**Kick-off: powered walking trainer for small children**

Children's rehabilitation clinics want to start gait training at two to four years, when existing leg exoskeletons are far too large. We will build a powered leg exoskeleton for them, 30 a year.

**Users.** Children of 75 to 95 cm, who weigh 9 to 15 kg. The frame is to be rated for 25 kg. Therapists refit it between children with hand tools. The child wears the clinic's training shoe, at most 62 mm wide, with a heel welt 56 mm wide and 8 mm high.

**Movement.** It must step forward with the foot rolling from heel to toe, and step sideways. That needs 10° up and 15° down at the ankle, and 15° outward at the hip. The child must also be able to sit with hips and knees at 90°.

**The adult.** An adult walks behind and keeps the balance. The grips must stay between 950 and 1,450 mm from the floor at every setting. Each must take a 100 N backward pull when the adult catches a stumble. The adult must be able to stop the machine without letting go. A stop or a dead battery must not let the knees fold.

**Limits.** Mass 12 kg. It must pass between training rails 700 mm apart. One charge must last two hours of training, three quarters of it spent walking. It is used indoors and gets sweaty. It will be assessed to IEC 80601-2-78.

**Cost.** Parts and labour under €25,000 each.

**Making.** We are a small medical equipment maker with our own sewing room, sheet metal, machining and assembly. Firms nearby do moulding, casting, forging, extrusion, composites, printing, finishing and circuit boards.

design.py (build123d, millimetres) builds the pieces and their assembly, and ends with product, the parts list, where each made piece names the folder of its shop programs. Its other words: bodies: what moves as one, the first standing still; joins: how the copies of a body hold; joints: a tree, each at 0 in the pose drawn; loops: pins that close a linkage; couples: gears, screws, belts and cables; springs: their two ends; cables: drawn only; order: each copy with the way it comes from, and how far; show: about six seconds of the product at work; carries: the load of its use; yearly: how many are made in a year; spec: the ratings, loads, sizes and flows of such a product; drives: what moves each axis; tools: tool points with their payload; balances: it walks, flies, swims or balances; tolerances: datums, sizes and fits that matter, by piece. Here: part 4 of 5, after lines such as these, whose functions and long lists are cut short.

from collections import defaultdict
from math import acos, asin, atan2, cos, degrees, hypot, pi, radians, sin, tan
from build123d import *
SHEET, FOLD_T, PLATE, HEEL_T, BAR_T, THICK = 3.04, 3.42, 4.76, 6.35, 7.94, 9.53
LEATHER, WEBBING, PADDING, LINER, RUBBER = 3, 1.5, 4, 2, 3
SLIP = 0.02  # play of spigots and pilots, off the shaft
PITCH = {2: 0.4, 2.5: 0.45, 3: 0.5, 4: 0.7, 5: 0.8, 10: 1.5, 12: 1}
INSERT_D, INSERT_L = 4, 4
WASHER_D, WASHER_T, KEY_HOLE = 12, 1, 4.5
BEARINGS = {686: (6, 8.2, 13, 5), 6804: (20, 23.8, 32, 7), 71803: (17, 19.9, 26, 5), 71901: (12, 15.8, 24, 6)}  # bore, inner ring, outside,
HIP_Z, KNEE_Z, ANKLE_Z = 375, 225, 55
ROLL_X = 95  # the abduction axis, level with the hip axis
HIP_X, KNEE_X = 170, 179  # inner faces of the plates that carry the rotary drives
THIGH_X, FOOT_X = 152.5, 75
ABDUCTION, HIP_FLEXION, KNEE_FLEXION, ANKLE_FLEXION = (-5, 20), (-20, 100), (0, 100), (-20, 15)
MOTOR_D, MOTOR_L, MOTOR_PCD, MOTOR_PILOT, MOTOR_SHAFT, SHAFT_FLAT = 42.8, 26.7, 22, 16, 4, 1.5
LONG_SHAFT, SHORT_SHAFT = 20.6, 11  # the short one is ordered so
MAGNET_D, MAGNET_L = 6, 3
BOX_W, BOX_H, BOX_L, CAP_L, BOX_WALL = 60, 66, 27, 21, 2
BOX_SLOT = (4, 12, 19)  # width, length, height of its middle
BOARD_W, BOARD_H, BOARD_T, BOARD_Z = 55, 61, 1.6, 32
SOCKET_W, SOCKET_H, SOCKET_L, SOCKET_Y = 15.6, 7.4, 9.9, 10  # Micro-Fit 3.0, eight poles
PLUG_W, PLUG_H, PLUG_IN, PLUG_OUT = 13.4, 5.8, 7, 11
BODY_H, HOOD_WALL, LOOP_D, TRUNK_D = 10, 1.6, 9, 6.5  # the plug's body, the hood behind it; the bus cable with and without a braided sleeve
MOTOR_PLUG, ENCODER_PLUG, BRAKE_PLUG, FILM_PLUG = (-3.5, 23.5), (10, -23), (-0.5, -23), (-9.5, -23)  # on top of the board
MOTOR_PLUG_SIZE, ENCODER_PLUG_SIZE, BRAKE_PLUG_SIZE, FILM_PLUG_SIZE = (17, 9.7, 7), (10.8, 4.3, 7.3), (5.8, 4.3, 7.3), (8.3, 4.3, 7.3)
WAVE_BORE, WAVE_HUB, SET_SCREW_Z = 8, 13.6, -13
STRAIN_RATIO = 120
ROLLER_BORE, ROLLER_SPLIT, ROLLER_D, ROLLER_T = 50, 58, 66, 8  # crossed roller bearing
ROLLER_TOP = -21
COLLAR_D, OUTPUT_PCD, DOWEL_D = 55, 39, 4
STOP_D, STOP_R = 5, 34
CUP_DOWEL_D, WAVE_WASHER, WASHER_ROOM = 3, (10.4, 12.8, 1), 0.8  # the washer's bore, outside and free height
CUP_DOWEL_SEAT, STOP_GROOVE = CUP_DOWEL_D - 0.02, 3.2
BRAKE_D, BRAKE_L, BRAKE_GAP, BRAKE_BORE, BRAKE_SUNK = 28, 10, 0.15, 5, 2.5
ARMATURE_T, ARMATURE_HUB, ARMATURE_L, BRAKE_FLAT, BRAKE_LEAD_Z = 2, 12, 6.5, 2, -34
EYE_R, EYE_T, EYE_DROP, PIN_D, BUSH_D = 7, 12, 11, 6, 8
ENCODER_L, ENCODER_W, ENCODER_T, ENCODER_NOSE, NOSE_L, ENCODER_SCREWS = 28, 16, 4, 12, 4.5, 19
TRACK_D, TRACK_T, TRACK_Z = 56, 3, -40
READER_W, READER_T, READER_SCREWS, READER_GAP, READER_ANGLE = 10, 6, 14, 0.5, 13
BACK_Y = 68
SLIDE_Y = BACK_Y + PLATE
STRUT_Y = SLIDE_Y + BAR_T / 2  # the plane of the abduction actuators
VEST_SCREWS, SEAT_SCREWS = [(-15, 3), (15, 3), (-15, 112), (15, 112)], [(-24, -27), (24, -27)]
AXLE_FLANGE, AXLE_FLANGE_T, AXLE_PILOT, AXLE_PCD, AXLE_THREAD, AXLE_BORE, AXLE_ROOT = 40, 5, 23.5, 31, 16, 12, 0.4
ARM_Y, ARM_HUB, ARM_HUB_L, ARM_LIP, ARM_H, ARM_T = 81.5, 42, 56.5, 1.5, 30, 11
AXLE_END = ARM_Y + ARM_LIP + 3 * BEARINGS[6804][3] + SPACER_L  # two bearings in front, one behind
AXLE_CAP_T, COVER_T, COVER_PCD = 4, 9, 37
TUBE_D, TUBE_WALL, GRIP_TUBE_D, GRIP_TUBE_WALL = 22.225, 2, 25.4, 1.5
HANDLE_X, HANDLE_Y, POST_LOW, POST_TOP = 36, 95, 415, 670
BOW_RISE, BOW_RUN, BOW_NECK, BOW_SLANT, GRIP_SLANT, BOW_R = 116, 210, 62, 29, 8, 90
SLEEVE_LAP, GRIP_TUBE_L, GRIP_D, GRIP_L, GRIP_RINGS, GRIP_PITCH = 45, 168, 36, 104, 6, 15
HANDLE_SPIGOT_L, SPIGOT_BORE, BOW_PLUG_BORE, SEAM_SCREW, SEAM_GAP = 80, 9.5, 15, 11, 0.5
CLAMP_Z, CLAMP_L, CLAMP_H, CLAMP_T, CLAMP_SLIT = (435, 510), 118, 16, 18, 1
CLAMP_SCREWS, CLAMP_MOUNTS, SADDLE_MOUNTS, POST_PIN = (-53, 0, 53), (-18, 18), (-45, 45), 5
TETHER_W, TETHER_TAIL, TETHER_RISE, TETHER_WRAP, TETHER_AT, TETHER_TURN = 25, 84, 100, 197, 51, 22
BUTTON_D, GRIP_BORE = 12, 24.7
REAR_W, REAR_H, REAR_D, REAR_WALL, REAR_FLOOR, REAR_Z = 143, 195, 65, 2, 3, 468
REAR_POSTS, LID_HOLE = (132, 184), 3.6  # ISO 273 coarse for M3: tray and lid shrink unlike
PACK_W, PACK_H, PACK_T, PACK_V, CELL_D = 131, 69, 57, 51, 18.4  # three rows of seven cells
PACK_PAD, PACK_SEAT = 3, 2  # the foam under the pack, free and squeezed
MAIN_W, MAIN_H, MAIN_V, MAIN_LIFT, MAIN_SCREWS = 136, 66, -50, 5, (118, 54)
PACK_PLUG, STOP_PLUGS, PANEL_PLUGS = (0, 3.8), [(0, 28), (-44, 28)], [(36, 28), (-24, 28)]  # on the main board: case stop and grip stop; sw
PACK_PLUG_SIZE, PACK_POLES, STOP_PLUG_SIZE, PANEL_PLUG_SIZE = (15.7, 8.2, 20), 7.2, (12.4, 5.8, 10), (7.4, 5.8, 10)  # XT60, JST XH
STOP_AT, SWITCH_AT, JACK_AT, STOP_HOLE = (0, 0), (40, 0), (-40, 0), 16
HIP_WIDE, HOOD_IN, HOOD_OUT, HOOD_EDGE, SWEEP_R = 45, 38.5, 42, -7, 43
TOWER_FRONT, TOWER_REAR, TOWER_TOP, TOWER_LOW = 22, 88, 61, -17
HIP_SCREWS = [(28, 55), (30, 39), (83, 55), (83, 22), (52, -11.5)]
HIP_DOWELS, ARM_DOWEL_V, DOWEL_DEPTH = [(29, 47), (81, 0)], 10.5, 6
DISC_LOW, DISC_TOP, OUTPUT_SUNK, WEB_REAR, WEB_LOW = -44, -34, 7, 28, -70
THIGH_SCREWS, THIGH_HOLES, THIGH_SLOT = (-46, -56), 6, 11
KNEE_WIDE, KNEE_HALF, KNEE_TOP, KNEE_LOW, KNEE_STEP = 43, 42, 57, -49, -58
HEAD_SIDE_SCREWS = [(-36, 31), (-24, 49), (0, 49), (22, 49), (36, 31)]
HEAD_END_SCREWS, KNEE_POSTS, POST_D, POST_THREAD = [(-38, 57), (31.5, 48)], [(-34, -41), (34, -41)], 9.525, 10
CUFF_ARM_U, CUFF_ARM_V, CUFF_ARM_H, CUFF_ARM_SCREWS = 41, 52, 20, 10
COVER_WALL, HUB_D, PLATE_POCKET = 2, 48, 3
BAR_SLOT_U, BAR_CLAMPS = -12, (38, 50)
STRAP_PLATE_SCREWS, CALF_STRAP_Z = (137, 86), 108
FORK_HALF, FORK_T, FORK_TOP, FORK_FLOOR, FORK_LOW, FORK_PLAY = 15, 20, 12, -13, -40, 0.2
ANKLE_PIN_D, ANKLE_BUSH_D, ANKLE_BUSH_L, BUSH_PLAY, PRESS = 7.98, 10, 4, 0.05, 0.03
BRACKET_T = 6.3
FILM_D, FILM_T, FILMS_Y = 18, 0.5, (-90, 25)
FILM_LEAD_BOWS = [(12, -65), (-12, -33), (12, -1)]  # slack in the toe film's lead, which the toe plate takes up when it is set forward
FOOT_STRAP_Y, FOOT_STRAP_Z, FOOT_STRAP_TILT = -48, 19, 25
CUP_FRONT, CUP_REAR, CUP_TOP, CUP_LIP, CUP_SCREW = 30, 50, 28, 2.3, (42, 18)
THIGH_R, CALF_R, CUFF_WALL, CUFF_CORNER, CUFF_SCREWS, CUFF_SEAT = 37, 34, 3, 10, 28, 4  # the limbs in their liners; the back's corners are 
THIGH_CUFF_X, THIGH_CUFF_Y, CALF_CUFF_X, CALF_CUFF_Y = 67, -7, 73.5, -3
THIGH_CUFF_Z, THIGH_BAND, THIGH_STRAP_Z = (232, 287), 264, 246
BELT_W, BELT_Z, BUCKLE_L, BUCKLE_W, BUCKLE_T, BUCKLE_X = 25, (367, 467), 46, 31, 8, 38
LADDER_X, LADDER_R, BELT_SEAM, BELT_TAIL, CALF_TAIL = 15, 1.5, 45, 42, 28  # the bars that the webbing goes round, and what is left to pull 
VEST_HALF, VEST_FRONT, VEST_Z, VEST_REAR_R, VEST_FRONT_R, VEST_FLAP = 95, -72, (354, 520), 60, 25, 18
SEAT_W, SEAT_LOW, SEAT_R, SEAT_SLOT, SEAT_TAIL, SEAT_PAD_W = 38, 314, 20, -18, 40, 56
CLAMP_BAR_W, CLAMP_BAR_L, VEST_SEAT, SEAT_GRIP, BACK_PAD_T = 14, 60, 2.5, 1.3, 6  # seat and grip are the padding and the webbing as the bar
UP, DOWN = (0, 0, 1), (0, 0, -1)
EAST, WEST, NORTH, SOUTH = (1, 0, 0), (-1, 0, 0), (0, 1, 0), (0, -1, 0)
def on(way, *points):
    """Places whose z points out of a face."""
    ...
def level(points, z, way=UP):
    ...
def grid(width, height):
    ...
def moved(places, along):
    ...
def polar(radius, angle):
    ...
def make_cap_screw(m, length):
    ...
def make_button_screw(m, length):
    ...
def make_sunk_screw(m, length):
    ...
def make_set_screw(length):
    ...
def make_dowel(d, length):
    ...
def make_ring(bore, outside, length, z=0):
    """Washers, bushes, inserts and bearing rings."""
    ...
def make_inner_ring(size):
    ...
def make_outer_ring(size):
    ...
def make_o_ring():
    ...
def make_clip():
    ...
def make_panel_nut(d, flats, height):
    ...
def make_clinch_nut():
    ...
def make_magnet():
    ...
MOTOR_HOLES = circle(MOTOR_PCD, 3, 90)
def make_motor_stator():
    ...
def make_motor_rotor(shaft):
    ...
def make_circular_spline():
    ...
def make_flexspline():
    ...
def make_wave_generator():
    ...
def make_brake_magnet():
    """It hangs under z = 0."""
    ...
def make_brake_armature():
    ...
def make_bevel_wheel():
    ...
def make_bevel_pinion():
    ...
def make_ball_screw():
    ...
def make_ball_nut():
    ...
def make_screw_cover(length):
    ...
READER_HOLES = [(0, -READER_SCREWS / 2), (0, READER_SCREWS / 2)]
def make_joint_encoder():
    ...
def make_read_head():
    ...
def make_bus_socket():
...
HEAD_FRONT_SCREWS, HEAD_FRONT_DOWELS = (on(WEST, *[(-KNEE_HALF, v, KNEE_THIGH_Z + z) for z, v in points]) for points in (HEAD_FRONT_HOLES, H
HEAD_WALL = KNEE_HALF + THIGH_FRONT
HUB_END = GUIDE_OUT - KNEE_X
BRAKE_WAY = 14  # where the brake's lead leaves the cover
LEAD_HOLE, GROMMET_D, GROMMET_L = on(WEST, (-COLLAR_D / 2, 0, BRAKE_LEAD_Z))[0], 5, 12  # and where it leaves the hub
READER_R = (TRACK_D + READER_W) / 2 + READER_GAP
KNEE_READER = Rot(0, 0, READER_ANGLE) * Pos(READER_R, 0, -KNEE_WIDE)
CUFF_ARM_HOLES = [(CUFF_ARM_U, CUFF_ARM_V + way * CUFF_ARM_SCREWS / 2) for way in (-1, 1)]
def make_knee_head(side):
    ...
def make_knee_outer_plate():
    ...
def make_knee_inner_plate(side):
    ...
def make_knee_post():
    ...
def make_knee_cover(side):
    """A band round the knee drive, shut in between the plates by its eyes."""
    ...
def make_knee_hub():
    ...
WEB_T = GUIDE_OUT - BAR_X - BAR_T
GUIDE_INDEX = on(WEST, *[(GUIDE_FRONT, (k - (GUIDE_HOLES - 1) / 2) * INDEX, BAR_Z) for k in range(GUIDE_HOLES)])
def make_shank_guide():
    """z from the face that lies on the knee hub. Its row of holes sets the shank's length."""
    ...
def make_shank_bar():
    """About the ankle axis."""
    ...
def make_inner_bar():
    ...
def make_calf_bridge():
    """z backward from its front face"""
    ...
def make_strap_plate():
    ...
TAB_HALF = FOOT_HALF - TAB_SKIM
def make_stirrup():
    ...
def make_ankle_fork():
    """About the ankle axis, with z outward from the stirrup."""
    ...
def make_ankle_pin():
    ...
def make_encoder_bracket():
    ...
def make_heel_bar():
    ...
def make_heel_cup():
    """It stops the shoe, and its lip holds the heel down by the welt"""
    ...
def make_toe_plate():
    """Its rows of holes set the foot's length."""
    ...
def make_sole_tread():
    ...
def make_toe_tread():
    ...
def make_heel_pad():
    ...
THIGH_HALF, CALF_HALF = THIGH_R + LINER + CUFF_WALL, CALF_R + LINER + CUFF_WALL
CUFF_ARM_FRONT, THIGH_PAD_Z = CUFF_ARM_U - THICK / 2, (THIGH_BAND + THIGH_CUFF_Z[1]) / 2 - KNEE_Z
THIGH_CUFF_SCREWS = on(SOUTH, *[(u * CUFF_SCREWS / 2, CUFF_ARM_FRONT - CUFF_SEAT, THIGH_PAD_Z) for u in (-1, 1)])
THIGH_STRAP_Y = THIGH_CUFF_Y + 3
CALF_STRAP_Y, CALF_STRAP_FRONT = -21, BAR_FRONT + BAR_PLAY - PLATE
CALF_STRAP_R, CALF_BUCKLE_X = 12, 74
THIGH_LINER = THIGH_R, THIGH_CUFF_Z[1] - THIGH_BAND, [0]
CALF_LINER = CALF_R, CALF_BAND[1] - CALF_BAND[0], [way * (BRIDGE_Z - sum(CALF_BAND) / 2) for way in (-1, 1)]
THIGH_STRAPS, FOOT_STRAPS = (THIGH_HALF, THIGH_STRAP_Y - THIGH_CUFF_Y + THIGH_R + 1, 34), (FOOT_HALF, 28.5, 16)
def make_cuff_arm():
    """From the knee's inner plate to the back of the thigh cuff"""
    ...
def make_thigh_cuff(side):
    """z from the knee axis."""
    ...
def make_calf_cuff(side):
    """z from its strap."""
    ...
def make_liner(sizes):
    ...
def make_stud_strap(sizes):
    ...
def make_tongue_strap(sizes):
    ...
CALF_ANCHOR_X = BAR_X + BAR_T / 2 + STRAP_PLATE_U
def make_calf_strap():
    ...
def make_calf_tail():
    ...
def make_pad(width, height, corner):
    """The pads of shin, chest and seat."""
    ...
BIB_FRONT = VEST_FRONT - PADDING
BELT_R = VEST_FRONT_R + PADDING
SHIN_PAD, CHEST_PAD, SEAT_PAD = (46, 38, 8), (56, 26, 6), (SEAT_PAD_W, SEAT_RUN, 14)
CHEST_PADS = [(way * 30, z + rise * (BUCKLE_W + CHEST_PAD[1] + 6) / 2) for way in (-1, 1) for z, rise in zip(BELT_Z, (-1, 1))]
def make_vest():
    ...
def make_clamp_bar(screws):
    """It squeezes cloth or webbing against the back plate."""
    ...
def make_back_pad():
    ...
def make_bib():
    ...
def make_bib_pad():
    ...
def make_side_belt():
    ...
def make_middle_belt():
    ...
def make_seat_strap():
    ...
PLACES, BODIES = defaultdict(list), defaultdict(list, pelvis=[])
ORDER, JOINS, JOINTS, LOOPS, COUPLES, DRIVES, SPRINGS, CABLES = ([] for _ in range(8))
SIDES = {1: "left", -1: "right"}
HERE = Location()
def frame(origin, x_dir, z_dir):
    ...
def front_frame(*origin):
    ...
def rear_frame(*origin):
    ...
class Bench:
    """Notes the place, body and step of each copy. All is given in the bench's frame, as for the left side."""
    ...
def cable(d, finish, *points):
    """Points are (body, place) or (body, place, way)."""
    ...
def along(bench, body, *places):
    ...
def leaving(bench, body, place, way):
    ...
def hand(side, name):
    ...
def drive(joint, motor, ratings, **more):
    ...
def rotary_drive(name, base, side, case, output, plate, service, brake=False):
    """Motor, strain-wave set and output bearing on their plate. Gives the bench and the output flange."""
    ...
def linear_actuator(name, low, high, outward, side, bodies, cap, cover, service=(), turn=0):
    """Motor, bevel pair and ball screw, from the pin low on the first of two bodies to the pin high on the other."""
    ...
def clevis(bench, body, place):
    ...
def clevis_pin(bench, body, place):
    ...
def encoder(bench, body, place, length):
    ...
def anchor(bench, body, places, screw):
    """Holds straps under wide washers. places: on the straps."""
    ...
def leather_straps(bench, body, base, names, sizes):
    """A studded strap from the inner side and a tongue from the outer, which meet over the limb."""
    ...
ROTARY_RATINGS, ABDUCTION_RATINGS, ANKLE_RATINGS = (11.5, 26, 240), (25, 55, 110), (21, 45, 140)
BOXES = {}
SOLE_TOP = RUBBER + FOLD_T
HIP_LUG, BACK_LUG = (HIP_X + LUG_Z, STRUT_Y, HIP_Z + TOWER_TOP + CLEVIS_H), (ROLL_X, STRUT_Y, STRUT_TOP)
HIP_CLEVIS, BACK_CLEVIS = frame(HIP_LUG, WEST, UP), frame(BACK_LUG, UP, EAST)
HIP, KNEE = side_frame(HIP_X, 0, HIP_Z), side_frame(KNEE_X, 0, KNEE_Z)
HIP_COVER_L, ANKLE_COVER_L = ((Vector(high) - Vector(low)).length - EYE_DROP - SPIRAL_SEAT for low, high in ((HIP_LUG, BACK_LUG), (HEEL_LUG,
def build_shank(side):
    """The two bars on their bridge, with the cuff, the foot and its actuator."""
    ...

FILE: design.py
def build_knee(side):
    word = SIDES[side]
    thigh, shank, knee = f"{word} thigh", f"{word} shank", f"{word} knee"
    bench, flange, couple = rotary_drive(knee, KNEE, side, thigh, shank, "Knee outer plate", [1] if side > 0 else [], brake=True)
    bench.put(thigh, hand(side, "knee head"), way=DOWN)
    for u, v in KNEE_POSTS:
        bench.put(thigh, "Knee post", Pos(u, v, -KNEE_WIDE), DOWN)
    bench.fasten(thigh, "Button screw M4x12", level(HEAD_SIDE_SCREWS + KNEE_POSTS, PLATE))
    slide = bench.put(thigh, "Thigh slide", Pos(0, HIP_Z - KNEE_Z, KNEE_THIGH_Z), DOWN, even="z")
    bench.fasten(thigh, "Dowel 4x10", moved(HEAD_FRONT_DOWELS, 0.5 - DOWEL_DEPTH - HEAD_WALL), 20, press=slide)
    bench.fasten(thigh, "Cap screw M4x12", moved(HEAD_FRONT_SCREWS, -4), 20)
    bench.put(thigh, hand(side, "knee cover"), way=DOWN)
    bench.fasten(shank, "Dowel 4x32", level(OUTPUT_DOWELS, ROLLER_TOP, DOWN), press=flange)
    centre = Bench(f"{knee} hub", KNEE, side)
    hub = centre.put(shank, "Knee hub", even="y")
    centre.put(shank, "Grommet", LEAD_HOLE, WEST, 15, glue=hub)
    centre.put(shank, "Magnet track", Pos(0, 0, TRACK_Z), DOWN, glue=hub)
    bench.take(centre, DOWN)

    plate = Bench(f"{knee} plate", KNEE, side)
    plate.put(thigh, hand(side, "knee inner plate"), Pos(0, 0, -KNEE_WIDE - PLATE))
    plate.put(thigh, "Read head", KNEE_READER)
    plate.fasten(thigh, "Cap screw M2.5x10", [KNEE_READER * place for place in level(READER_HOLES, READER_T)])
    plate.within(front_frame(THIGH_CUFF_X, CUFF_ARM_U, KNEE_Z)).put(thigh, "Cuff arm", way=WEST, even="z")
    plate.fasten(thigh, "Sunk screw M4x12", level(CUFF_ARM_HOLES, -KNEE_WIDE))
    bench.take(plate, DOWN)
    bench.fasten(thigh, "Sunk screw M4x12", level(HEAD_END_SCREWS + KNEE_POSTS, -KNEE_WIDE - PLATE, DOWN))

    guide = Bench(f"{word} guide", KNEE * Pos(0, 0, HUB_END), side)
    channel = guide.put(shank, "Shank guide", even="y")
    guide.fasten(shank, "Stop pin 5x10", level([(-STOP_R, 0)], 1 - WEB_T), press=channel)
    bench.take(guide, DOWN)
    guide = bench.within(guide.base)
    guide.fasten(shank, "Sunk screw M5x35", level(OUTPUT_HOLES, -WEB_T, DOWN))
    guide.take(build_shank(side), SOUTH, 130)
    guide.fasten(shank, "Cap screw M4x12", GUIDE_INDEX[-1:])
    guide.fasten(shank, "Cap screw M5x14", level([(BAR_SLOT_U, -v) for v in BAR_CLAMPS], -WEB_T - BAR_T, DOWN))

    cuff_bench = Bench(f"{thigh} cuff", Pos(THIGH_CUFF_X, 0, KNEE_Z), side)
    cuff = cuff_bench.put(thigh, hand(side, "thigh cuff"))
    for way in (EAST, WEST):
        cuff_bench.fasten(thigh, "Insert M3x4", on(way, (way[0] * THIGH_HALF, THIGH_STRAP_Y, THIGH_STRAP_Z - KNEE_Z)), press=cuff)
    leather_straps(cuff_bench, thigh, front_frame(THIGH_CUFF_X, THIGH_STRAP_Y, THIGH_STRAP_Z), ("Thigh stud strap", "Thigh tongue strap"), THIGH_STRAPS)
    limb = bench.within(cuff_bench.base)
    limb.take(cuff_bench, WEST, 100)
    limb.fasten(thigh, "Sunk screw M4x12", THIGH_CUFF_SCREWS, 25)
    limb.put(thigh, "Thigh liner", frame((THIGH_HALF - CUFF_WALL, THIGH_CUFF_Y, THIGH_PAD_Z), NORTH, WEST), SOUTH, even="y", glue=cuff)
    JOINTS.append({"name": knee, "type": "hinge", "on": thigh, "moves": shank, "at": [side * KNEE_X, 0, KNEE_Z], "axis": list(EAST), "range": list(KNEE_FLEXION)})
    COUPLES.append({**couple, "ratio": -STRAIN_RATIO * side})
    return bench


def build_leg(side):
    word = SIDES[side]
    hip, thigh = f"{word} hip", f"{word} thigh"
    bench, flange, couple = rotary_drive(hip, HIP, side, hip, thigh, "Hip outer plate", [1] if side > 0 else [-1])
    tower = Bench(f"{hip} block", HIP, side)
    block, sunk = tower.put(hip, hand(side, "hip block")), 0.5 - DOWEL_DEPTH
    tower.fasten(hip, "Dowel 4x10", moved(level(HIP_DOWELS, 0) + level(HIP_DOWELS, -HIP_WIDE, DOWN) + on(EAST, *[(TOWER_REAR, v, ROLL_X - HIP_X - u) for u, v in ARM_DOWELS]), sunk), press=block)
    bench.take(tower, DOWN)
    bench.fasten(hip, "Button screw M4x12", level(HIP_SCREWS, PLATE))
    bench.fasten(hip, "Cap screw M2x10", level(HOOD_HOLES, PLATE))
    bench.fasten(thigh, "Dowel 4x16", level(OUTPUT_DOWELS, ROLLER_TOP, DOWN), press=flange)
    arm = bench.put(thigh, hand(side, "thigh arm"), way=DOWN)
    bench.fasten(thigh, "Cap screw M5x16", level(OUTPUT_HOLES, DISC_LOW + OUTPUT_SUNK, DOWN), 25)
    bench.fasten(thigh, "Stop pin 5x12", level([(0, -STOP_R)], 12.4 - HIP_WIDE - STOP_GROOVE, DOWN), press=arm)
    bench.put(thigh, "Magnet", Pos(0, 0, DISC_LOW), DOWN, glue=arm)
    bench.put(hip, hand(side, "hip inner plate"), Pos(0, 0, -HIP_WIDE), DOWN)
    bench.fasten(hip, "Button screw M4x12", level(HIP_SCREWS, -HIP_WIDE - PLATE, DOWN))
    bench.fasten(hip, "Cap screw M2x10", level(HOOD_HOLES[:-1], -HIP_WIDE - PLATE, DOWN))
    encoder(bench, hip, level([(0, 0)], -HIP_WIDE - PLATE, DOWN)[0], 8)
    clevis(bench, hip, HIP_CLEVIS)
    bench.take(build_knee(side), SOUTH, 90)
    bench.fasten(thigh, "Cap screw M5x16", on(WEST, *[(SLOT_FLOOR, v, THIGH_Z) for v in THIGH_SCREWS]), 25)
    JOINTS.append({"name": hip, "type": "hinge", "on": hip, "moves": thigh, "at": [side * HIP_X, 0, HIP_Z], "axis": list(WEST), "range": list(HIP_FLEXION)})
    COUPLES.append({**couple, "ratio": STRAIN_RATIO * side})
    return bench


def build_pelvis(main):
    back = main.within(front_frame(0, SLIDE_Y, HIP_Z))
    back.put("pelvis", "Back plate")
    for side, word in SIDES.items():
        bench = Bench(f"{word} width slide", front_frame(ROLL_X, STRUT_Y, HIP_Z), side)
        slide = bench.put("pelvis", "Width slide", even="z")
        bench.fasten("pelvis", "Stop pin 8x14", level(ROLL_STOPS, BAR_T / 2 - 0.5, DOWN), press=slide)
        clevis(bench, "pelvis", BACK_CLEVIS)
        axle = bench.within(rear_frame(ROLL_X, SLIDE_Y, HIP_Z))
        axle.put("pelvis", "Roll axle", way=DOWN)
        axle.fasten("pelvis", "Button screw M4x12", level(AXLE_HOLES, -AXLE_FLANGE_T, DOWN))

        hip, hub = f"{word} hip", bench.within(rear_frame(ROLL_X, ARM_Y, HIP_Z))
        hub.put(hip, "Roll arm", even="y")
        for k in range(2):
            hub.bearing(6804, "pelvis", hip, ARM_LIP + k * BEARINGS[6804][3], UP)
        hub.put(hip, "Bearing spacer", Pos(0, 0, ARM_LIP + 2 * BEARINGS[6804][3]))
        hub.bearing(6804, "pelvis", hip, AXLE_END - ARM_Y - BEARINGS[6804][3], UP)
        cap = hub.put("pelvis", "Axle cap", Pos(0, 0, AXLE_END - ARM_Y))
        hub.put("pelvis", "Magnet", Pos(0, 0, AXLE_END - ARM_Y + AXLE_CAP_T - MAGNET_L), glue=cap)
        hub.put(hip, "Roll cover", Pos(0, 0, ARM_HUB_L))
        hub.fasten(hip, "Cap screw M2.5x16", level(COVER_HOLES, ARM_HUB_L + COVER_T))
        encoder(hub, hip, Pos(0, 0, ARM_HUB_L + COVER_T), 8)
        main.take(bench, NORTH)
    back.fasten("pelvis", "Guide stud", level(STUD_HOLES, 0, DOWN), 15)
    back.fasten("pelvis", "Sunk screw M4x12", level(STUD_HOLES, PLATE))
    for z in CLAMP_Z:
        saddle = main.put("pelvis", "Handle saddle", Pos(0, HANDLE_Y, z), NORTH)
        if z == CLAMP_Z[0]:  # the upper saddle is the same piece, but its pin holes stay empty
            main.fasten("pelvis", "Dowel 5x14", on(NORTH, *[(u * HANDLE_X, SLIDE_Y + 0.3, z) for u in (-1, 1)]), 30, press=saddle)
    back.fasten("pelvis", "Sunk screw M5x12", level(WIDTH_HOLES + SADDLE_HOLES, PLATE))


def hang_leg(main, side):
    word = SIDES[side]
    hip, name, bench = f"{word} hip", f"{word} abduction", main.within(HERE, side)
    bench.take(build_leg(side), SOUTH, 260)
    bench.within(rear_frame(ROLL_X, ARM_Y, HIP_Z)).fasten(hip, "Cap screw M5x20", level(ARM_HOLES, ARM_FRONT + ARM_T))
    actuator, motor = linear_actuator(name, HIP_LUG, BACK_LUG, EAST, side, (hip, "pelvis"), "Pink box cap" if side > 0 else "Notched box cap", "Hip screw cover", [-1] if side > 0 else [])
    bench.take(actuator, (1, 0, 1))
    clevis_pin(bench, hip, HIP_CLEVIS)
    clevis_pin(bench, "pelvis", BACK_CLEVIS)
    JOINTS.append({"name": name, "type": "hinge", "on": "pelvis", "moves": hip, "at": [side * ROLL_X, ARM_Y, HIP_Z], "axis": [0, -side, 0], "range": list(ABDUCTION)})
    drive(name, motor, ABDUCTION_RATINGS)


def build_handles(main):
    posts = []
    for side, word in SIDES.items():
        bench = Bench(f"{word} handle", Pos(HANDLE_X, HANDLE_Y, POST_TOP), side)
        posts.append(bench.put("pelvis", "Handle post"))
        bench.put("pelvis", "Post plug", Pos(0, 0, POST_LOW - POST_TOP - SEAM_GAP), DOWN, glue=posts[-1])
        bench.put("pelvis", "Handle spigot")
        bow = bench.put("pelvis", "Handle bow", even="y")
        bench.fasten("pelvis", "Button screw M4x6", POST_SCREWS + BOW_SCREWS)
        grip = bench.within(bench.base * GRIP_SEAM)
        grip.put("pelvis", "Bow plug", glue=bow)
        tube = grip.put("pelvis", "Grip tube")
        grip.fasten("pelvis", "Button screw M3x8", GRIP_SCREWS)
        grip.put("pelvis", "Foam grip", Pos(0, 0, GRIP_TUBE_L - GRIP_L), travel=110, press=tube)
        if side > 0:
            end = Bench("grip button", grip.base * Pos(0, 0, GRIP_TUBE_L))
            end.put("pelvis", "Button plug", glue=tube)
            end.put("pelvis", "Grip button", Pos(0, 0, 2))
            end.put("pelvis", "Button nut", Pos(0, 0, -4), DOWN)
            grip.take(end, UP)
        else:
            grip.put("pelvis", "Grip plug", Pos(0, 0, GRIP_TUBE_L), glue=tube)
        wrap = grip.within(grip.place(even="y") * Pos(0, 0, TETHER_AT) * Rot(0, 0, side * TETHER_TURN + (TETHER_WRAP - 180) / 2), 1)
        band = wrap.put("pelvis", "Tether band", rear_frame(0, -GRIP_TUBE_D / 2 - WEBBING, 0), "wound", tie=tube)
        wrap.put("pelvis", "Tether", rear_frame(0, -GRIP_TUBE_D / 2 - 2 * WEBBING, 0), "wound", sew=band)
        main.take(bench, NORTH, 30)
    for z in CLAMP_Z:
        bench = main.within(Pos(0, HANDLE_Y, z) * Rot(0, 0, 180))
        cap = bench.put("pelvis", "Handle cap", way=SOUTH)
        bench.fasten("pelvis", "Cap screw M4x20", on(SOUTH, *[(u, 4.5 - CLAMP_T, 0) for u in CLAMP_SCREWS]), 28)
        JOINS.extend([cap, post, "clamp"] for post in posts)


REAR = rear_frame(0, HANDLE_Y + CLAMP_T, REAR_Z)


def build_rear_case(main):
    bench = main.within(REAR)
    tray = bench.put("pelvis", "Case tray")
    bench.fasten("pelvis", "Sunk screw M4x10", level(REAR_MOUNTS, REAR_FLOOR), 75)
    bench.fasten("pelvis", "Insert M3x4", level(MAIN_POSTS, MAIN_Z) + level(grid(*REAR_POSTS), REAR_D), 65, press=tray)  # all inserts are knurled and melted in
    card = Bench("main board", REAR)
    board = card.put("pelvis", "Main board", Pos(0, MAIN_V, MAIN_Z))
    sockets = [card.put("pelvis", "Bus socket", place, solder=board) for place in MAIN_SOCKETS]
    card.put("pelvis", "Pack plug", Pos(0, MAIN_V, MAIN_TOP) * Pos(*PACK_PLUG) * Rot(0, 0, 90), solder=board)
    for name, places in (("Stop plug", STOP_PLUGS), ("Panel plug", PANEL_PLUGS)):
        for u, v in places:
            card.put("pelvis", name, Pos(u, v + MAIN_V, MAIN_TOP), solder=board)
    bench.take(card, UP)
    bench.fasten("pelvis", "Button screw M3x5", level(MAIN_POSTS, MAIN_TOP), 65)
    for place, socket in zip(MAIN_SOCKETS, sockets):
        bench.within(REAR * place).put("pelvis", "Bus plug", HERE, EAST, 12, snap=socket)
    bench.put("pelvis", "Pack pad", Pos(0, PACK_V, REAR_FLOOR), travel=80, glue=tray)
    bench.put("pelvis", "Battery", Pos(0, PACK_V, REAR_FLOOR + PACK_SEAT), travel=80)

    panel = Bench("case lid", REAR)
    lid = panel.put("pelvis", "Case lid", Pos(0, 0, REAR_D))
    panel.put("pelvis", "Emergency stop", Pos(*STOP_AT, LID_TOP))
    panel.put("pelvis", "Stop nut", Pos(*STOP_AT, REAR_D - 4), DOWN)
    panel.put("pelvis", "Power switch", Pos(*SWITCH_AT, LID_TOP), press=lid)  # it is held by its own spring barbs
    panel.put("pelvis", "Charge jack", Pos(*JACK_AT, LID_TOP))
    panel.put("pelvis", "Jack nut", Pos(*JACK_AT, REAR_D - 4), DOWN)
    bench.take(panel, UP)
    bench.fasten("pelvis", "Button screw M3x6", level(grid(*REAR_POSTS), LID_TOP))


def dress(main):
    """Vest, belts and straps, and the dummy in them."""
    for side, word in SIDES.items():
        main.within(HERE, side).put(f"{word} thigh", "Dummy thigh", Pos(THIGH_CUFF_X, 0, KNEE_Z), UP, 130)
    back = main.within(front_frame(0, BACK_Y, HIP_Z))
    vest = back.put("pelvis", "Vest", way=NORTH, travel=230)
    for _, v in VEST_SCREWS[::2]:
        back.put("pelvis", "Vest bar", Pos(0, v, VEST_SEAT))
    back.fasten("pelvis", "Sunk screw M4x10", level(VEST_SCREWS, VEST_SEAT + FOLD_T))
    back.put("pelvis", "Back pad", Pos(0, (VEST_SCREWS[0][1] + VEST_SCREWS[2][1]) / 2, PADDING), glue=vest)
    seat = main.put("pelvis", "Seat strap", frame((0, SLIDE_Y, HIP_Z + SEAT_SLOT - SEAT_TAIL), UP, NORTH), "threaded")
    back.put("pelvis", "Seat bar", Pos(0, SEAT_SCREWS[0][1], SEAT_GRIP))
    back.fasten("pelvis", "Sunk screw M4x10", level(SEAT_SCREWS, SEAT_GRIP + FOLD_T))
    pad = main.put("pelvis", "Seat pad", Pos(0, (BACK_Y + VEST_FRONT) / 2, SEAT_LOW + WEBBING), SOUTH, 150, sew=seat)
    main.put("pelvis", "Dummy trunk", Pos(0, 0, HIP_Z), UP, 230, rests=pad)
    for side, word in SIDES.items():
        bench, shank, foot = main.within(HERE, side), f"{word} shank", f"{word} foot"
        bench.put(foot, "Dummy shoe", Pos(FOOT_X, 0, SHOE_Z), SOUTH, 150)
        bench.put(shank, "Dummy shank", Pos(CALF_CUFF_X, 0, KNEE_Z), SOUTH, 120)
        leather_straps(bench, foot, Pos(FOOT_X, FOOT_STRAP_Y, FOOT_STRAP_Z) * Rot(FOOT_STRAP_TILT, 0, 0), ("Stud strap", "Tongue strap"), FOOT_STRAPS)
        pad = bench.put(shank, "Shin pad", front_frame(CALF_BUCKLE_X, CALF_STRAP_FRONT + PADDING, CALF_STRAP_Z), SOUTH)
        buckle = bench.put(shank, "Buckle", front_frame(CALF_BUCKLE_X, CALF_STRAP_FRONT, CALF_STRAP_Z), SOUTH, even="y")
        inner = (CALF_CUFF_X - CALF_HALF - WEBBING, CALF_STRAP_Y, CALF_STRAP_Z)
        bench.put(shank, "Calf strap", frame(inner, SOUTH, EAST), "threaded", even="y")
        anchor(bench, shank, on(WEST, inner), "Button screw M3x6")
        front = bench.within(frame((CALF_ANCHOR_X, CALF_STRAP_FRONT, CALF_STRAP_Z), WEST, SOUTH))
        JOINS.append([front.put(shank, "Calf tail", way="threaded", even="y", sew=pad), buckle, "sew"])
        anchor(front, shank, level([(0, 0)], WEBBING), "Button screw M4x6")
    bib = main.put("pelvis", "Bib", front_frame(0, VEST_FRONT, HIP_Z), SOUTH, sew=seat)
    main.put("pelvis", "Bib pad", front_frame(0, BIB_FRONT, sum(BELT_Z) / 2), SOUTH, sew=bib)
    for x, z in CHEST_PADS:
        main.put("pelvis", "Chest pad", front_frame(x, BIB_FRONT, z), SOUTH, sew=bib)
    for z in BELT_Z:
        buckles = {side: main.within(HERE, side).put("pelvis", "Buckle", front_frame(BUCKLE_X, BIB_FRONT, z), SOUTH, even="y") for side in SIDES}
        middle = main.put("pelvis", "Middle belt", front_frame(0, BIB_FRONT, z), "threaded", sew=bib)
        for side, buckle in buckles.items():  # each side belt is threaded through a ladder lock; a pull on its tail draws the vest's flap in behind the bib
            main.within(HERE, side).put("pelvis", "Side belt", frame((VEST_HALF + WEBBING, BIB_FRONT + BELT_R + BELT_SEAM, z), SOUTH, WEST), "threaded", even="y", sew=vest)
            JOINS.append([middle, buckle, "sew"])


FLOOR = Bench("robot", steps=ORDER)
build_pelvis(FLOOR)
for leg_side in SIDES:
    hang_leg(FLOOR, leg_side)
build_handles(FLOOR)
build_rear_case(FLOOR)
dress(FLOOR)


# ======== Cables

PLUG_END = (BOARD_W / 2 + PLUG_OUT, PLUG_Z)
TRUNK_LOOP = [(129, 128, 418), (188, 130, 420), (228, 136, 412), (252, 160, 408), (259, 183, 434), (233, 186, 472), (199, 180, 505), (176, 152, 532)]
ABDUCTION_LOOP = [(194, 148, 503), (228, 154, 477), (253, 141, 446), (254, 114, 412), (230, 76, 387)]
THIGH_LOOPS = {1: [(218, 84, 360), (240, 146, 335), (254, 176, 282), (243, 146, 241), (226, 86, 234)], -1: [(226, 82, 362), (263, 122, 344), (300, 142, 288), (281, 124, 237), (238, 84, 231)]}
SHANK_LOOPS = {1: [(226, 72, 197), (235, 70, 140), (226, 40, 88), (200, 20, 54), (166, 56, 48), (150, 112, 62)], -1: [(234, 71, 202), (259, 82, 162), (269, 84, 116), (243, 97, 86), (200, 114, 93), (152, 122, 97)]}


def entering(end):
    return end[0], end[1], -Vector(end[2])


def bus_ends(name, body):
    """The lower and the upper plug of a motor box."""
    return sorted((leaving(BOXES[name], body, (PLUG_END[0], v * SOCKET_Y, PLUG_END[1]), EAST) for v in (-1, 1)), key=lambda end: end[1][2])


def into_box(name, body, plug=ENCODER_PLUG, side=1):
    """A lead's way through the box's slot, round the shroud and up through the board's notch to its plug."""
    box, u = BOXES[name], 0.8 * plug[0]
    return [leaving(box, body, (side * (BOX_W / 2 - 1), -2, BOX_SLOT[2]), (-side, -0.7, 0)), *along(box, body, (side * 23.5, -12, 18), (side * 17, -21, 17)),
            leaving(box, body, (u, -29.2, BOARD_Z - 2), UP), leaving(box, body, (u, -29.2, 40), UP), leaving(box, body, (*plug, BOARD_TOP + ENCODER_PLUG_SIZE[2]), DOWN)]


def wire_leg(side):
    hip, thigh, shank, foot, knee, ankle, abduction = (f"{SIDES[side]} {word}" for word in ("hip", "thigh", "shank", "foot", "knee", "ankle", "abduction"))
    bench, rear = FLOOR.within(HERE, side), FLOOR.within(REAR * MAIN_SOCKETS[side > 0])
    cases = {hip: hip, knee: thigh, ankle: f"{ankle} case", abduction: f"{abduction} case"}
    ends = {name: bus_ends(name, body) for name, body in cases.items()}

    def loop(start, places, end, d=LOOP_D):
        half = len(places) // 2
        cable(d, "black rubber", start, *along(bench, start[0], *places[:half]), *along(bench, end[0], *places[half:]), entering(end))

    loop(leaving(rear, "pelvis", (PLUG_OUT, 0, SOCKET_H / 2), EAST), TRUNK_LOOP, ends[abduction][1], TRUNK_D)
    loop(ends[abduction][0], ABDUCTION_LOOP, ends[hip][1])
    loop(ends[hip][0], THIGH_LOOPS[side], ends[knee][1])
    loop(ends[knee][0], SHANK_LOOPS[side], ends[ankle][side < 0])
    for name, body in cases.items():
        box = BOXES[name]
        cable(2.8, "red plastic", leaving(box, body, (*polar(MOTOR_D / 2, 150), 2.5), (-0.5, 1, 0)), *along(box, body, (-17.5, 21, 6)), leaving(box, body, (-16.8, 26, 20), UP),
              leaving(box, body, (-16.8, 25, BOARD_Z), UP), leaving(box, body, (MOTOR_PLUG[0] - MOTOR_PLUG_SIZE[0] / 2, MOTOR_PLUG[1], BOARD_TOP + 3), EAST))

    lead, inner = "#7a4a32 plastic", HIP_X - HIP_WIDE - PLATE - ENCODER_T / 2
    cable(2, lead, leaving(bench, hip, (inner, ENCODER_W / 2, HIP_Z), NORTH), *along(bench, hip, (115, 42, 388), (128, 60, 398), (170, 60, 412), (190, 54, 408), (194, 42, 375 + side * 12)), *into_box(hip, hip))
    cable(2, "#2a4f9c plastic", leaving(bench, thigh, (KNEE_X - KNEE_WIDE + 4, READER_R + READER_W / 2 + 1, KNEE_Z + 1), NORTH), leaving(bench, thigh, (KNEE_X - KNEE_WIDE + 5, KNEE_HALF + 5, KNEE_Z), NORTH),
          *along(bench, thigh, (156, 58, 222), (190, 56, 225), (202, 42, 225 + side * 7)), *into_box(knee, thigh))
    hub, way = KNEE_X + BRAKE_LEAD_Z, KNEE_X - KNEE_WIDE + 6
    cable(2, "#2a4f9c plastic", leaving(bench, shank, (hub, -BRAKE_D / 2, KNEE_Z), SOUTH), leaving(bench, shank, (hub, 1 - COLLAR_D / 2, KNEE_Z), SOUTH), *along(bench, shank, (hub - 4, -34, 217)),
          *along(bench, thigh, (way - 1, -21, 186), (way, 2, 180)), leaving(bench, thigh, (way, BRAKE_WAY, KNEE_Z + KNEE_STEP - 1), DOWN),
          *along(bench, thigh, (156, 22, 150), (190, 34, 152), (204, 42, 190), (203, 41, 225 - side * 7)), *into_box(knee, thigh, BRAKE_PLUG))
    cable(2, lead, leaving(bench, hip, (ROLL_X, ARM_Y + ARM_HUB_L + COVER_T + ENCODER_T / 2, HIP_Z + ENCODER_L / 2), UP), *along(bench, hip, (106, 146, 406), (146, 136, 466)),
          *along(bench, cases[abduction], (156, 124, 520 + side * 6)), *into_box(abduction, cases[abduction]))
    outer = FOOT_X + TAB_HALF + FORK_T + BRACKET_T + ENCODER_T / 2
    cable(2, lead, leaving(bench, foot, (outer, 0, ANKLE_Z - ENCODER_W / 2), DOWN), leaving(bench, foot, (outer + 1, 0, 36), (0.4, 0, -1)), *along(bench, foot, (outer + 5, 10, 29), (132, 56, 46)),
          *along(bench, cases[ankle], (119, 101, 88 - side * 10)), *into_box(ankle, cases[ankle]))
    film = SOLE_TOP + SHEET + FILM_T / 2
    cable(0.4, "#b07a2a plastic", leaving(bench, foot, (FOOT_X, FILMS_Y[0] + FILM_D / 2, film), NORTH), *[leaving(bench, foot, (FOOT_X + x, y, film), NORTH) for x, y in FILM_LEAD_BOWS],
          leaving(bench, foot, (FOOT_X, FILMS_Y[1] - FILM_D / 2, film), NORTH))
    cable(0.4, "#b07a2a plastic", leaving(bench, foot, (FOOT_X, FILMS_Y[1] + FILM_D / 2, film), NORTH), leaving(bench, foot, (FOOT_X, CUP_REAR, film), (-0.5, 1, 0)), *along(bench, foot, (FOOT_X - 8, 51.6, 13), (54, 53, 26)),
          *along(bench, cases[ankle], (36, 90, 60), (34, 103, 88 - side * 8)), *into_box(ankle, cases[ankle], FILM_PLUG, -1))


def wire_rear_case():
    case, grip = FLOOR.within(REAR), FLOOR.within(Pos(HANDLE_X, HANDLE_Y, POST_TOP))
    pack_edge = PACK_V - PACK_H / 2

    def plug(at, size=PANEL_PLUG_SIZE):
        return leaving(case, "pelvis", Vector(at) + (0, MAIN_V, MAIN_TOP + size[2]), DOWN)

    for way, colour in ((1, "red plastic"), (-1, "black plastic")):
        v = way * PACK_POLES / 2
        cable(3, colour, leaving(case, "pelvis", (v - 28, pack_edge, 22), SOUTH), *along(case, "pelvis", (v - 28, -10, 25), (v - 20, v - 36, 39)), plug(Vector(PACK_PLUG) + (0, v), PACK_PLUG_SIZE))
        cable(1.8, colour, leaving(case, "pelvis", (JACK_AT[0] + way * 1.5, JACK_AT[1], LID_TOP - 13), DOWN), *along(case, "pelvis", (JACK_AT[0] + way * 1.5, JACK_AT[1], 35), (way * 1.5 - 34, -12, 30)), plug(Vector(PANEL_PLUGS[1]) + (way * 1.25, 0)))
        cable(1.5, "red plastic", leaving(case, "pelvis", (SWITCH_AT[0] + way * 2.5, SWITCH_AT[1] - 2.4, LID_TOP - 15), SOUTH), plug(Vector(PANEL_PLUGS[0]) + (way * 1.25, 0)))
    for pole in (-3.75, -1.25, 1.25, 3.75):
        cable(1.5, "yellow plastic", leaving(case, "pelvis", (STOP_AT[0] + pole, STOP_AT[1] - (STOP_HOLE ** 2 / 4 - pole ** 2) ** 0.5, LID_TOP - 16), SOUTH), plug(Vector(STOP_PLUGS[0]) + (pole, 0)))
    slant, top = Vector(BOW_KNEE - Vector(0, 0, BOW_RISE)).normalized(), grip.within(grip.base * GRIP_SEAM)
    cable(3, "black rubber", leaving(top, "pelvis", (0, 0, GRIP_TUBE_L - 16), DOWN), leaving(top, "pelvis", (0, 0, -40), DOWN),
          leaving(grip, "pelvis", BOW_KNEE - slant * 25, -slant), leaving(grip, "pelvis", Vector(0, 0, BOW_RISE) + slant * 25, -slant), leaving(grip, "pelvis", (0, 0, BOW_RISE - 25), DOWN),
          leaving(grip, "pelvis", (0, 0, POST_LOW - POST_TOP - 15), DOWN), leaving(case, "pelvis", (*BUTTON_WAY, 0), UP), leaving(case, "pelvis", (*BUTTON_WAY, 14), UP),
          *along(case, "pelvis", (-42, -70, 34), (-45, -40, 35)), plug(STOP_PLUGS[1]))


for leg_side in SIDES:
    wire_leg(leg_side)
wire_rear_case()


def copies(name, piece):
    return [place * piece for place in PLACES[name]]


if __name__ == "__main__":
    assembly = Compound(children=[
        *copies("Back plate", make_back_plate()),  # Back plate
        *copies("Width slide", make_width_slide()),  # Width slide
        *copies("Guide stud", make_guide_stud()),  # Guide stud
        *copies("Clevis", make_clevis()),  # Clevis
        *copies("Roll axle", make_roll_axle()),  # Roll axle
        *copies("Roll arm", make_roll_arm()),  # Roll arm
        *copies("Bearing spacer", make_bearing_spacer()),  # Bearing spacer
        *copies("Axle cap", make_axle_cap()),  # Axle cap
        *copies("Roll cover", make_roll_cover()),  # Roll cover
        *copies("Handle saddle", make_handle_saddle()),  # Handle saddle
        *copies("Output flange", make_output_flange()),  # Output flange
        *copies("Drive housing", make_drive_housing()),  # Drive housing
        *copies("Bearing ring", make_bearing_ring()),  # Bearing ring
        *copies("Motor flange", make_motor_flange()),  # Motor flange
        *copies("Input shaft", make_input_shaft()),  # Input shaft
        *copies("Brake shaft", make_brake_shaft()),  # Brake shaft
        *copies("Hip outer plate", make_hip_outer_plate()),  # Hip outer plate
        *copies("Motor box", make_motor_box()),  # Motor box
        *copies("Driver board", make_driver_board()),  # Driver board
        *copies("Box cap", make_box_cap()),  # Box cap
        *copies("Left hip block", make_hip_block(1)),  # Left hip block
        *copies("Left thigh arm", make_thigh_arm(1)),  # Left thigh arm
        *copies("Left hip inner plate", make_hip_inner_plate(1)),  # Left hip inner plate
        *copies("Knee outer plate", make_knee_outer_plate()),  # Knee outer plate
        *copies("Left knee head", make_knee_head(1)),  # Left knee head
        *copies("Knee post", make_knee_post()),  # Knee post
        *copies("Thigh slide", make_thigh_slide()),  # Thigh slide
        *copies("Left knee cover", make_knee_cover(1)),  # Left knee cover
        *copies("Knee hub", make_knee_hub()),  # Knee hub
        *copies("Left knee inner plate", make_knee_inner_plate(1)),  # Left knee inner plate
        *copies("Cuff arm", make_cuff_arm()),  # Cuff arm
        *copies("Shank guide", make_shank_guide()),  # Shank guide
        *copies("Calf bridge", make_calf_bridge()),  # Calf bridge
        *copies("Left calf cuff", make_calf_cuff(1)),  # Left calf cuff
        *copies("Calf liner", make_liner(CALF_LINER)),  # Calf liner
        *copies("Shank bar", make_shank_bar()),  # Shank bar
        *copies("Inner bar", make_inner_bar()),  # Inner bar
        *copies("Strap plate", make_strap_plate()),  # Strap plate
        *copies("Stirrup", make_stirrup()),  # Stirrup
        *copies("Toe plate", make_toe_plate()),  # Toe plate
        *copies("Heel bar", make_heel_bar()),  # Heel bar
        *copies("Sole tread", make_sole_tread()),  # Sole tread
        *copies("Toe tread", make_toe_tread()),  # Toe tread
        *copies("Heel pad", make_heel_pad()),  # Heel pad
        *copies("Heel cup", make_heel_cup()),  # Heel cup
        *copies("Ankle fork", make_ankle_fork()),  # Ankle fork
        *copies("Ankle pin", make_ankle_pin()),  # Ankle pin
        *copies("Encoder bracket", make_encoder_bracket()),  # Encoder bracket

        *copies("Nut spindle", make_nut_spindle()),  # Nut spindle
        *copies("Gear case", make_gear_case()),  # Gear case
        *copies("Actuator foot", make_actuator_foot()),  # Actuator foot
        *copies("Screw sleeve", make_screw_sleeve()),  # Screw sleeve
        *copies("Gear lid", make_gear_lid()),  # Gear lid
        *copies("Rod eye", make_rod_eye()),  # Rod eye
        *copies("Motor plate", make_motor_plate()),  # Motor plate
        *copies("Clevis pin", make_clevis_pin()),  # Clevis pin
        *copies("Left thigh cuff", make_thigh_cuff(1)),  # Left thigh cuff
        *copies("Stud strap", make_stud_strap(FOOT_STRAPS)),  # Stud strap
        *copies("Tongue strap", make_tongue_strap(FOOT_STRAPS)),  # Tongue strap
        *copies("Thigh stud strap", make_stud_strap(THIGH_STRAPS)),  # Thigh stud strap
        *copies("Thigh tongue strap", make_tongue_strap(THIGH_STRAPS)),  # Thigh tongue strap
        *copies("Thigh liner", make_liner(THIGH_LINER)),  # Thigh liner
        *copies("Pink box cap", make_box_cap()),  # Pink box cap
        *copies("Notched box cap", make_box_cap(notched=True)),  # Notched box cap
        *copies("Right hip block", make_hip_block(-1)),  # Right hip block
        *copies("Right thigh arm", make_thigh_arm(-1)),  # Right thigh arm
        *copies("Right hip inner plate", make_hip_inner_plate(-1)),  # Right hip inner plate
        *copies("Right knee head", make_knee_head(-1)),  # Right knee head
        *copies("Right knee cover", make_knee_cover(-1)),  # Right knee cover
        *copies("Right knee inner plate", make_knee_inner_plate(-1)),  # Right knee inner plate
        *copies("Right calf cuff", make_calf_cuff(-1)),  # Right calf cuff
        *copies("Right thigh cuff", make_thigh_cuff(-1)),  # Right thigh cuff
        *copies("Handle post", make_handle_post()),  # Handle post
        *copies("Post plug", make_post_plug()),  # Post plug
        *copies("Handle spigot", make_handle_spigot()),  # Handle spigot
        *copies("Handle bow", make_handle_bow()),  # Handle bow
        *copies("Bow plug", make_bow_plug()),  # Bow plug
        *copies("Grip tube", make_grip_tube()),  # Grip tube
        *copies("Button plug", make_grip_plug(button=True)),  # Button plug
        *copies("Tether band", make_tether_band()),  # Tether band
        *copies("Tether", make_tether()),  # Tether
        *copies("Grip plug", make_grip_plug()),  # Grip plug
        *copies("Handle cap", make_handle_cap()),  # Handle cap
        *copies("Case tray", make_case_tray()),  # Case tray
        *copies("Main board", make_main_board()),  # Main board
        *copies("Pack pad", make_pack_pad()),  # Pack pad
        *copies("Case lid", make_case_lid()),  # Case lid
        *copies("Vest", make_vest()),  # Vest
        *copies("Vest bar", make_clamp_bar(VEST_SCREWS)),  # Vest bar
        *copies("Back pad", make_back_pad()),  # Back pad
        *copies("Seat strap", make_seat_strap()),  # Seat strap
        *copies("Seat bar", make_clamp_bar(SEAT_SCREWS)),  # Seat bar
        *copies("Seat pad", make_pad(*SEAT_PAD)),  # Seat pad
        *copies("Calf strap", make_calf_strap()),  # Calf strap
        *copies("Calf tail", make_calf_tail()),  # Calf tail
        *copies("Shin pad", make_pad(*SHIN_PAD)),  # Shin pad
        *copies("Bib", make_bib()),  # Bib
        *copies("Bib pad", make_bib_pad()),  # Bib pad
        *copies("Chest pad", make_pad(*CHEST_PAD)),  # Chest pad
        *copies("Middle belt", make_middle_belt()),  # Middle belt
        *copies("Side belt", make_side_belt()),  # Side belt
        *copies("Stop pin 8x14", make_dowel(8, 14)),  # Stop pin 8x14
        *copies("Bearing 6804 inner ring", make_inner_ring(6804)),  # Bearing 6804 inner ring
        *copies("Bearing 6804 outer ring", make_outer_ring(6804)),  # Bearing 6804 outer ring
        *copies("Magnet", make_magnet()),  # Magnet
        *copies("Joint encoder", make_joint_encoder()),  # Joint encoder
        *copies("Bearing 686 inner ring", make_inner_ring(686)),  # Bearing 686 inner ring
        *copies("Bearing 686 outer ring", make_outer_ring(686)),  # Bearing 686 outer ring
        *copies("Roller bearing inner ring", make_ring(ROLLER_BORE, ROLLER_SPLIT - 0.2, ROLLER_T)),  # Roller bearing inner ring
        *copies("Roller bearing outer ring", make_ring(ROLLER_SPLIT, ROLLER_D, ROLLER_T)),  # Roller bearing outer ring
        *copies("Flexspline", make_flexspline()),  # Flexspline
        *copies("Circular spline", make_circular_spline()),  # Circular spline
        *copies("O-ring", make_o_ring()),  # O-ring
        *copies("Motor stator", make_motor_stator()),  # Motor stator
        *copies("Long motor rotor", make_motor_rotor(LONG_SHAFT)),  # Long motor rotor
        *copies("Wave generator", make_wave_generator()),  # Wave generator
        *copies("Wave washer", make_ring(*WAVE_WASHER)),  # Wave washer
        *copies("Brake magnet", make_brake_magnet()),  # Brake magnet
        *copies("Brake armature", make_brake_armature()),  # Brake armature
        *copies("Brake plug", make_board_plug(*BRAKE_PLUG_SIZE)),  # Brake plug
        *copies("Bus socket", make_bus_socket()),  # Bus socket
        *copies("Motor plug", make_board_plug(*MOTOR_PLUG_SIZE)),  # Motor plug
        *copies("Encoder plug", make_board_plug(*ENCODER_PLUG_SIZE)),  # Encoder plug
        *copies("Bus plug", make_bus_plug()),  # Bus plug
        *copies("End plug", make_bus_plug()),  # End plug
        *copies("Service plug", make_service_plug()),  # Service plug
        *copies("Stop pin 5x12", make_dowel(5, 12)),  # Stop pin 5x12
        *copies("Magnet track", make_ring(HUB_D + 0.05, TRACK_D, TRACK_T)),  # Magnet track
        *copies("Read head", make_read_head()),  # Read head
        *copies("Stop pin 5x10", make_dowel(5, 10)),  # Stop pin 5x10
        *copies("Force film", make_force_film()),  # Force film
        *copies("Clinch nut", make_clinch_nut()),  # Clinch nut
        *copies("Ankle bush", make_ring(ANKLE_PIN_D + BUSH_PLAY, ANKLE_BUSH_D, ANKLE_BUSH_L)),  # Ankle bush
        *copies("Bevel wheel", make_bevel_wheel()),  # Bevel wheel
        *copies("Bearing 71901 inner ring", make_inner_ring(71901)),  # Bearing 71901 inner ring
        *copies("Bearing 71901 outer ring", make_outer_ring(71901)),  # Bearing 71901 outer ring
        *copies("Bearing 71803 inner ring", make_inner_ring(71803)),  # Bearing 71803 inner ring
        *copies("Bearing 71803 outer ring", make_outer_ring(71803)),  # Bearing 71803 outer ring
        *copies("Ball nut", make_ball_nut()),  # Ball nut
        *copies("Ball screw", make_ball_screw()),  # Ball screw
        *copies("Hip screw cover", make_screw_cover(HIP_COVER_L)),  # Hip screw cover
        *copies("Ankle screw cover", make_screw_cover(ANKLE_COVER_L)),  # Ankle screw cover
        *copies("Grommet", make_ring(2.2, GROMMET_D - 2 * SLIP, GROMMET_L, -GROMMET_L)),  # Grommet
        *copies("Eye bush", make_ring(PIN_D, BUSH_D, EYE_T)),  # Eye bush
        *copies("Short motor rotor", make_motor_rotor(SHORT_SHAFT)),  # Short motor rotor
        *copies("Bevel pinion", make_bevel_pinion()),  # Bevel pinion
        *copies("Film plug", make_board_plug(*FILM_PLUG_SIZE)),  # Film plug
        *copies("Pin clip", make_clip()),  # Pin clip
        *copies("Strap stud", make_strap_stud()),  # Strap stud
        *copies("Strap washer M3", make_ring(3.2, WASHER_D, WASHER_T)),  # Strap washer M3
        *copies("Strap washer M4", make_ring(4.3, WASHER_D, WASHER_T)),  # Strap washer M4
        *copies("Foam grip", make_foam_grip()),  # Foam grip
        *copies("Grip button", make_grip_button()),  # Grip button
        *copies("Button nut", make_ring(BUTTON_D, 15.5, 2)),  # Button nut
        *copies("Pack plug", make_board_plug(*PACK_PLUG_SIZE)),  # Pack plug
        *copies("Panel plug", make_board_plug(*PANEL_PLUG_SIZE)),  # Panel plug
        *copies("Stop plug", make_board_plug(*STOP_PLUG_SIZE)),  # Stop plug
        *copies("Battery", make_battery()),  # Battery
        *copies("Emergency stop", make_emergency_stop()),  # Emergency stop
        *copies("Stop nut", make_panel_nut(STOP_HOLE, 19, 4)),  # Stop nut
        *copies("Power switch", make_power_switch()),  # Power switch
        *copies("Charge jack", make_charge_jack()),  # Charge jack
        *copies("Jack nut", make_panel_nut(8, 13, 4)),  # Jack nut
        *copies("Dummy thigh", make_dummy_thigh()),  # Dummy thigh
        *copies("Dummy trunk", make_dummy_trunk()),  # Dummy trunk
        *copies("Dummy shoe", make_dummy_shoe()),  # Dummy shoe
        *copies("Dummy shank", make_dummy_shank()),  # Dummy shank
        *copies("Buckle", make_buckle()),  # Buckle
        *copies("Button screw M2.5x8", make_button_screw(2.5, 8)),  # Button screw M2.5x8
        *copies("Button screw M3x5", make_button_screw(3, 5)),  # Button screw M3x5
        *copies("Button screw M3x6", make_button_screw(3, 6)),  # Button screw M3x6
        *copies("Button screw M3x8", make_button_screw(3, 8)),  # Button screw M3x8
        *copies("Button screw M3x10", make_button_screw(3, 10)),  # Button screw M3x10
        *copies("Button screw M4x6", make_button_screw(4, 6)),  # Button screw M4x6
        *copies("Button screw M4x12", make_button_screw(4, 12)),  # Button screw M4x12
        *copies("Cap screw M2x10", make_cap_screw(2, 10)),  # Cap screw M2x10
        *copies("Cap screw M2.5x8", make_cap_screw(2.5, 8)),  # Cap screw M2.5x8
        *copies("Cap screw M2.5x10", make_cap_screw(2.5, 10)),  # Cap screw M2.5x10
        *copies("Cap screw M2.5x12", make_cap_screw(2.5, 12)),  # Cap screw M2.5x12
        *copies("Cap screw M2.5x16", make_cap_screw(2.5, 16)),  # Cap screw M2.5x16
        *copies("Cap screw M3x8", make_cap_screw(3, 8)),  # Cap screw M3x8
        *copies("Cap screw M3x10", make_cap_screw(3, 10)),  # Cap screw M3x10
        *copies("Cap screw M3x22", make_cap_screw(3, 22)),  # Cap screw M3x22
        *copies("Cap screw M3x25", make_cap_screw(3, 25)),  # Cap screw M3x25
        *copies("Cap screw M3x45", make_cap_screw(3, 45)),  # Cap screw M3x45
        *copies("Cap screw M4x5", make_cap_screw(4, 5)),  # Cap screw M4x5
        *copies("Cap screw M4x12", make_cap_screw(4, 12)),  # Cap screw M4x12
        *copies("Cap screw M4x20", make_cap_screw(4, 20)),  # Cap screw M4x20
        *copies("Cap screw M5x14", make_cap_screw(5, 14)),  # Cap screw M5x14
        *copies("Cap screw M5x16", make_cap_screw(5, 16)),  # Cap screw M5x16
        *copies("Cap screw M5x20", make_cap_screw(5, 20)),  # Cap screw M5x20
        *copies("Dowel 3x8", make_dowel(3, 8)),  # Dowel 3x8
        *copies("Dowel 4x10", make_dowel(4, 10)),  # Dowel 4x10
        *copies("Dowel 4x16", make_dowel(4, 16)),  # Dowel 4x16
        *copies("Dowel 4x32", make_dowel(4, 32)),  # Dowel 4x32
        *copies("Dowel 5x14", make_dowel(5, 14)),  # Dowel 5x14
        *copies("Insert M3x4", make_ring(3, INSERT_D, INSERT_L, -INSERT_L)),  # Insert M3x4
        *copies("Set screw M3x4", make_set_screw(4)),  # Set screw M3x4
        *copies("Set screw M3x5", make_set_screw(5)),  # Set screw M3x5
        *copies("Sunk screw M3x6", make_sunk_screw(3, 6)),  # Sunk screw M3x6
        *copies("Sunk screw M4x10", make_sunk_screw(4, 10)),  # Sunk screw M4x10
        *copies("Sunk screw M4x12", make_sunk_screw(4, 12)),  # Sunk screw M4x12
        *copies("Sunk screw M5x12", make_sunk_screw(5, 12)),  # Sunk screw M5x12
        *copies("Sunk screw M5x35", make_sunk_screw(5, 35)),  # Sunk screw M5x35
    ])


# ======== The product

def made(material, finish, *names, **more):
    return {name: {"folder": name.lower().replace(" ", "_"), "material": material, "finish": finish, **more} for name in names}


def both(*names):
    return [hand(side, name) for name in names for side in SIDES]


def bought(what, material, finish, grams, **more):
    return {"bought": what, "material": material, "finish": finish, "grams": grams, **more}


def thread(d, start, end, male=False, pitch=None):
    return {"male": male, "d": d, "pitch": pitch or PITCH[d], "from": list(start), "to": list(end)}


STANDARDS = {"Cap screw": "ISO4762", "Button screw": "ISO7380", "Sunk screw": "ISO10642", "Set screw": "ISO4026", "Dowel": "ISO2338", "Insert": "INSERT"}
MOTOR, STRAIN_WAVE = "flat brushless motor 24 V 70 W, 128 mN m, 43 mm", "strain wave gear set, size 17, 120:1"
BALL_SCREW, ROLLER = "ball screw 8 x 3 with threaded nut, end machined M5", "crossed roller bearing 50 x 66 x 8, sealed"
BRAKE = "permanent-magnet brake, shut without current, 24 V 6 W, 0.4 N m, 28 mm"
SILVER, BLACK, STEEL = "anodised aluminium", "#1e1e20 anodised aluminium", "steel"
AL6061, AL7075, STAINLESS = "aluminium 6061-T6", "aluminium 7075-T6", "stainless steel 303"

PIECES = {
    **made(AL7075, SILVER, "Width slide", "Roll arm", "Clevis", "Rod eye", "Actuator foot", "Motor flange", "Output flange", "Bearing ring", "Thigh slide", "Knee hub", "Shank guide", "Shank bar", "Inner bar",
           "Calf bridge", "Handle cap", "Handle spigot", "Toe plate", *both("thigh arm", "knee head", "knee inner plate")),
    **made(AL7075, BLACK, "Hip outer plate", "Knee outer plate", "Drive housing", *both("hip inner plate")),
    **made(AL7075, "#6b6648 anodised aluminium", "Ankle fork"),
    **made(AL6061, SILVER, "Handle saddle", "Handle post", "Handle bow", "Bow plug", "Grip tube", "Bearing spacer", "Roll cover", "Guide stud", "Knee post", "Strap plate", "Heel bar", *both("hip block")),
    **made(AL6061, BLACK, "Back plate", "Gear case", "Gear lid", "Motor plate", "Cuff arm"),
    **made("aluminium 5052-H32", SILVER, "Stirrup"),
    **made("aluminium 5052-H32", BLACK, "Vest bar", "Seat bar"),
    **made(STAINLESS, "stainless steel", "Input shaft", "Brake shaft", "Nut spindle", "Clevis pin", "Ankle pin"),
    **made(AL7075, SILVER, "Roll axle", threads=[thread(10, (0, 0, AXLE_L), (0, 0, AXLE_L - AXLE_THREAD))]),
    **made(STAINLESS, "stainless steel", "Axle cap", threads=[thread(10, (0, 0, CAP_RELIEF[1]), (0, 0, AXLE_CAP[0][1]), male=True)]),
    **made("PA12", "black plastic", "Motor box", "Box cap", "Case tray", "Case lid", "Post plug", "Grip plug", "Button plug", "Screw sleeve", "Heel cup", *both("thigh cuff", "calf cuff")),
    **made("PA12", "#e8307f plastic", "Encoder bracket", "Notched box cap"),
    **made("PA12", "#e8307f plastic", "Pink box cap", folder="box_cap"),
    **made("PA12", "#3c3d40 plastic", *both("knee cover")),
    **made("FR4", "green plastic", "Driver board", "Main board"),
    **made("rubber", "black rubber", "Sole tread", "Toe tread", "Heel pad"),
    **made("foam", "black foam", "Thigh liner", "Calf liner", "Back pad", "Pack pad"),
    **made("leather", "#c8651b leather", "Stud strap", "Tongue strap", "Thigh stud strap", "Thigh tongue strap"),
    **made("fabric", "black fabric", "Vest", "Bib", "Bib pad", "Chest pad", "Seat strap", "Seat pad", "Side belt", "Middle belt", "Calf strap", "Calf tail"),
    **made("fabric", "#55565e fabric", "Tether band", "Tether"),
    **made("fabric", "#55582f fabric", "Shin pad"),

    **{name: {"bought": name.replace(kind, standard), **({"finish": "zinc steel"} if "screw" in kind else {})} for name in PLACES for kind, standard in STANDARDS.items() if name.startswith(kind)},
    **{f"Bearing {size} {ring} ring": {"bought": f"BEARING {size}"} for size in (686, 6804) for ring in ("inner", "outer")},
    **{f"Bearing {size} {ring} ring": bought(f"angular-contact ball bearing {size} AC, 25 degrees, {BEARINGS[size][0]} x {BEARINGS[size][2]} x {BEARINGS[size][3]}", STEEL, "steel", grams * share)
       for size, grams in ((71803, 8), (71901, 10)) for ring, share in (("inner", 0.4), ("outer", 0.6))},
    **{f"Stop pin {size}": bought(f"hardened dowel pin ISO 8734, {size} m6", "hardened steel", "steel", grams) for size, grams in (("5x10", 1.5), ("5x12", 1.8), ("8x14", 5.5))},
    "Clinch nut": {"bought": "CLINCH M4"},
    "O-ring": {"bought": "ORING 65x1.5"},
    "Magnet": {"bought": "MAGNET 6x3"},
    "Pin clip": {"bought": "DIN6799 4", "flexible": True},
    "Power switch": {"bought": "SWITCH rocker"},
    "Charge jack": {"bought": "JACK 5.5x2.1"},
    "Jack nut": {"bought": "ISO4035 M8x1"},
    "Motor stator": bought(MOTOR, STEEL, "steel", 85, threads=[thread(3, (u, v, 0), (u, v, 4.5)) for u, v in MOTOR_HOLES]),
    "Long motor rotor": bought(MOTOR, STEEL, "steel", 56),
    "Short motor rotor": bought(MOTOR, STEEL, "steel", 55),
    "Circular spline": bought(STRAIN_WAVE, STEEL, "steel", 48),
    "Flexspline": bought(STRAIN_WAVE, STEEL, "steel", 17),
    "Wave generator": bought(STRAIN_WAVE, STEEL, "steel", 35, threads=[thread(3, (0, WAVE_HUB / 2, SET_SCREW_Z), (0, WAVE_BORE / 2, SET_SCREW_Z))]),
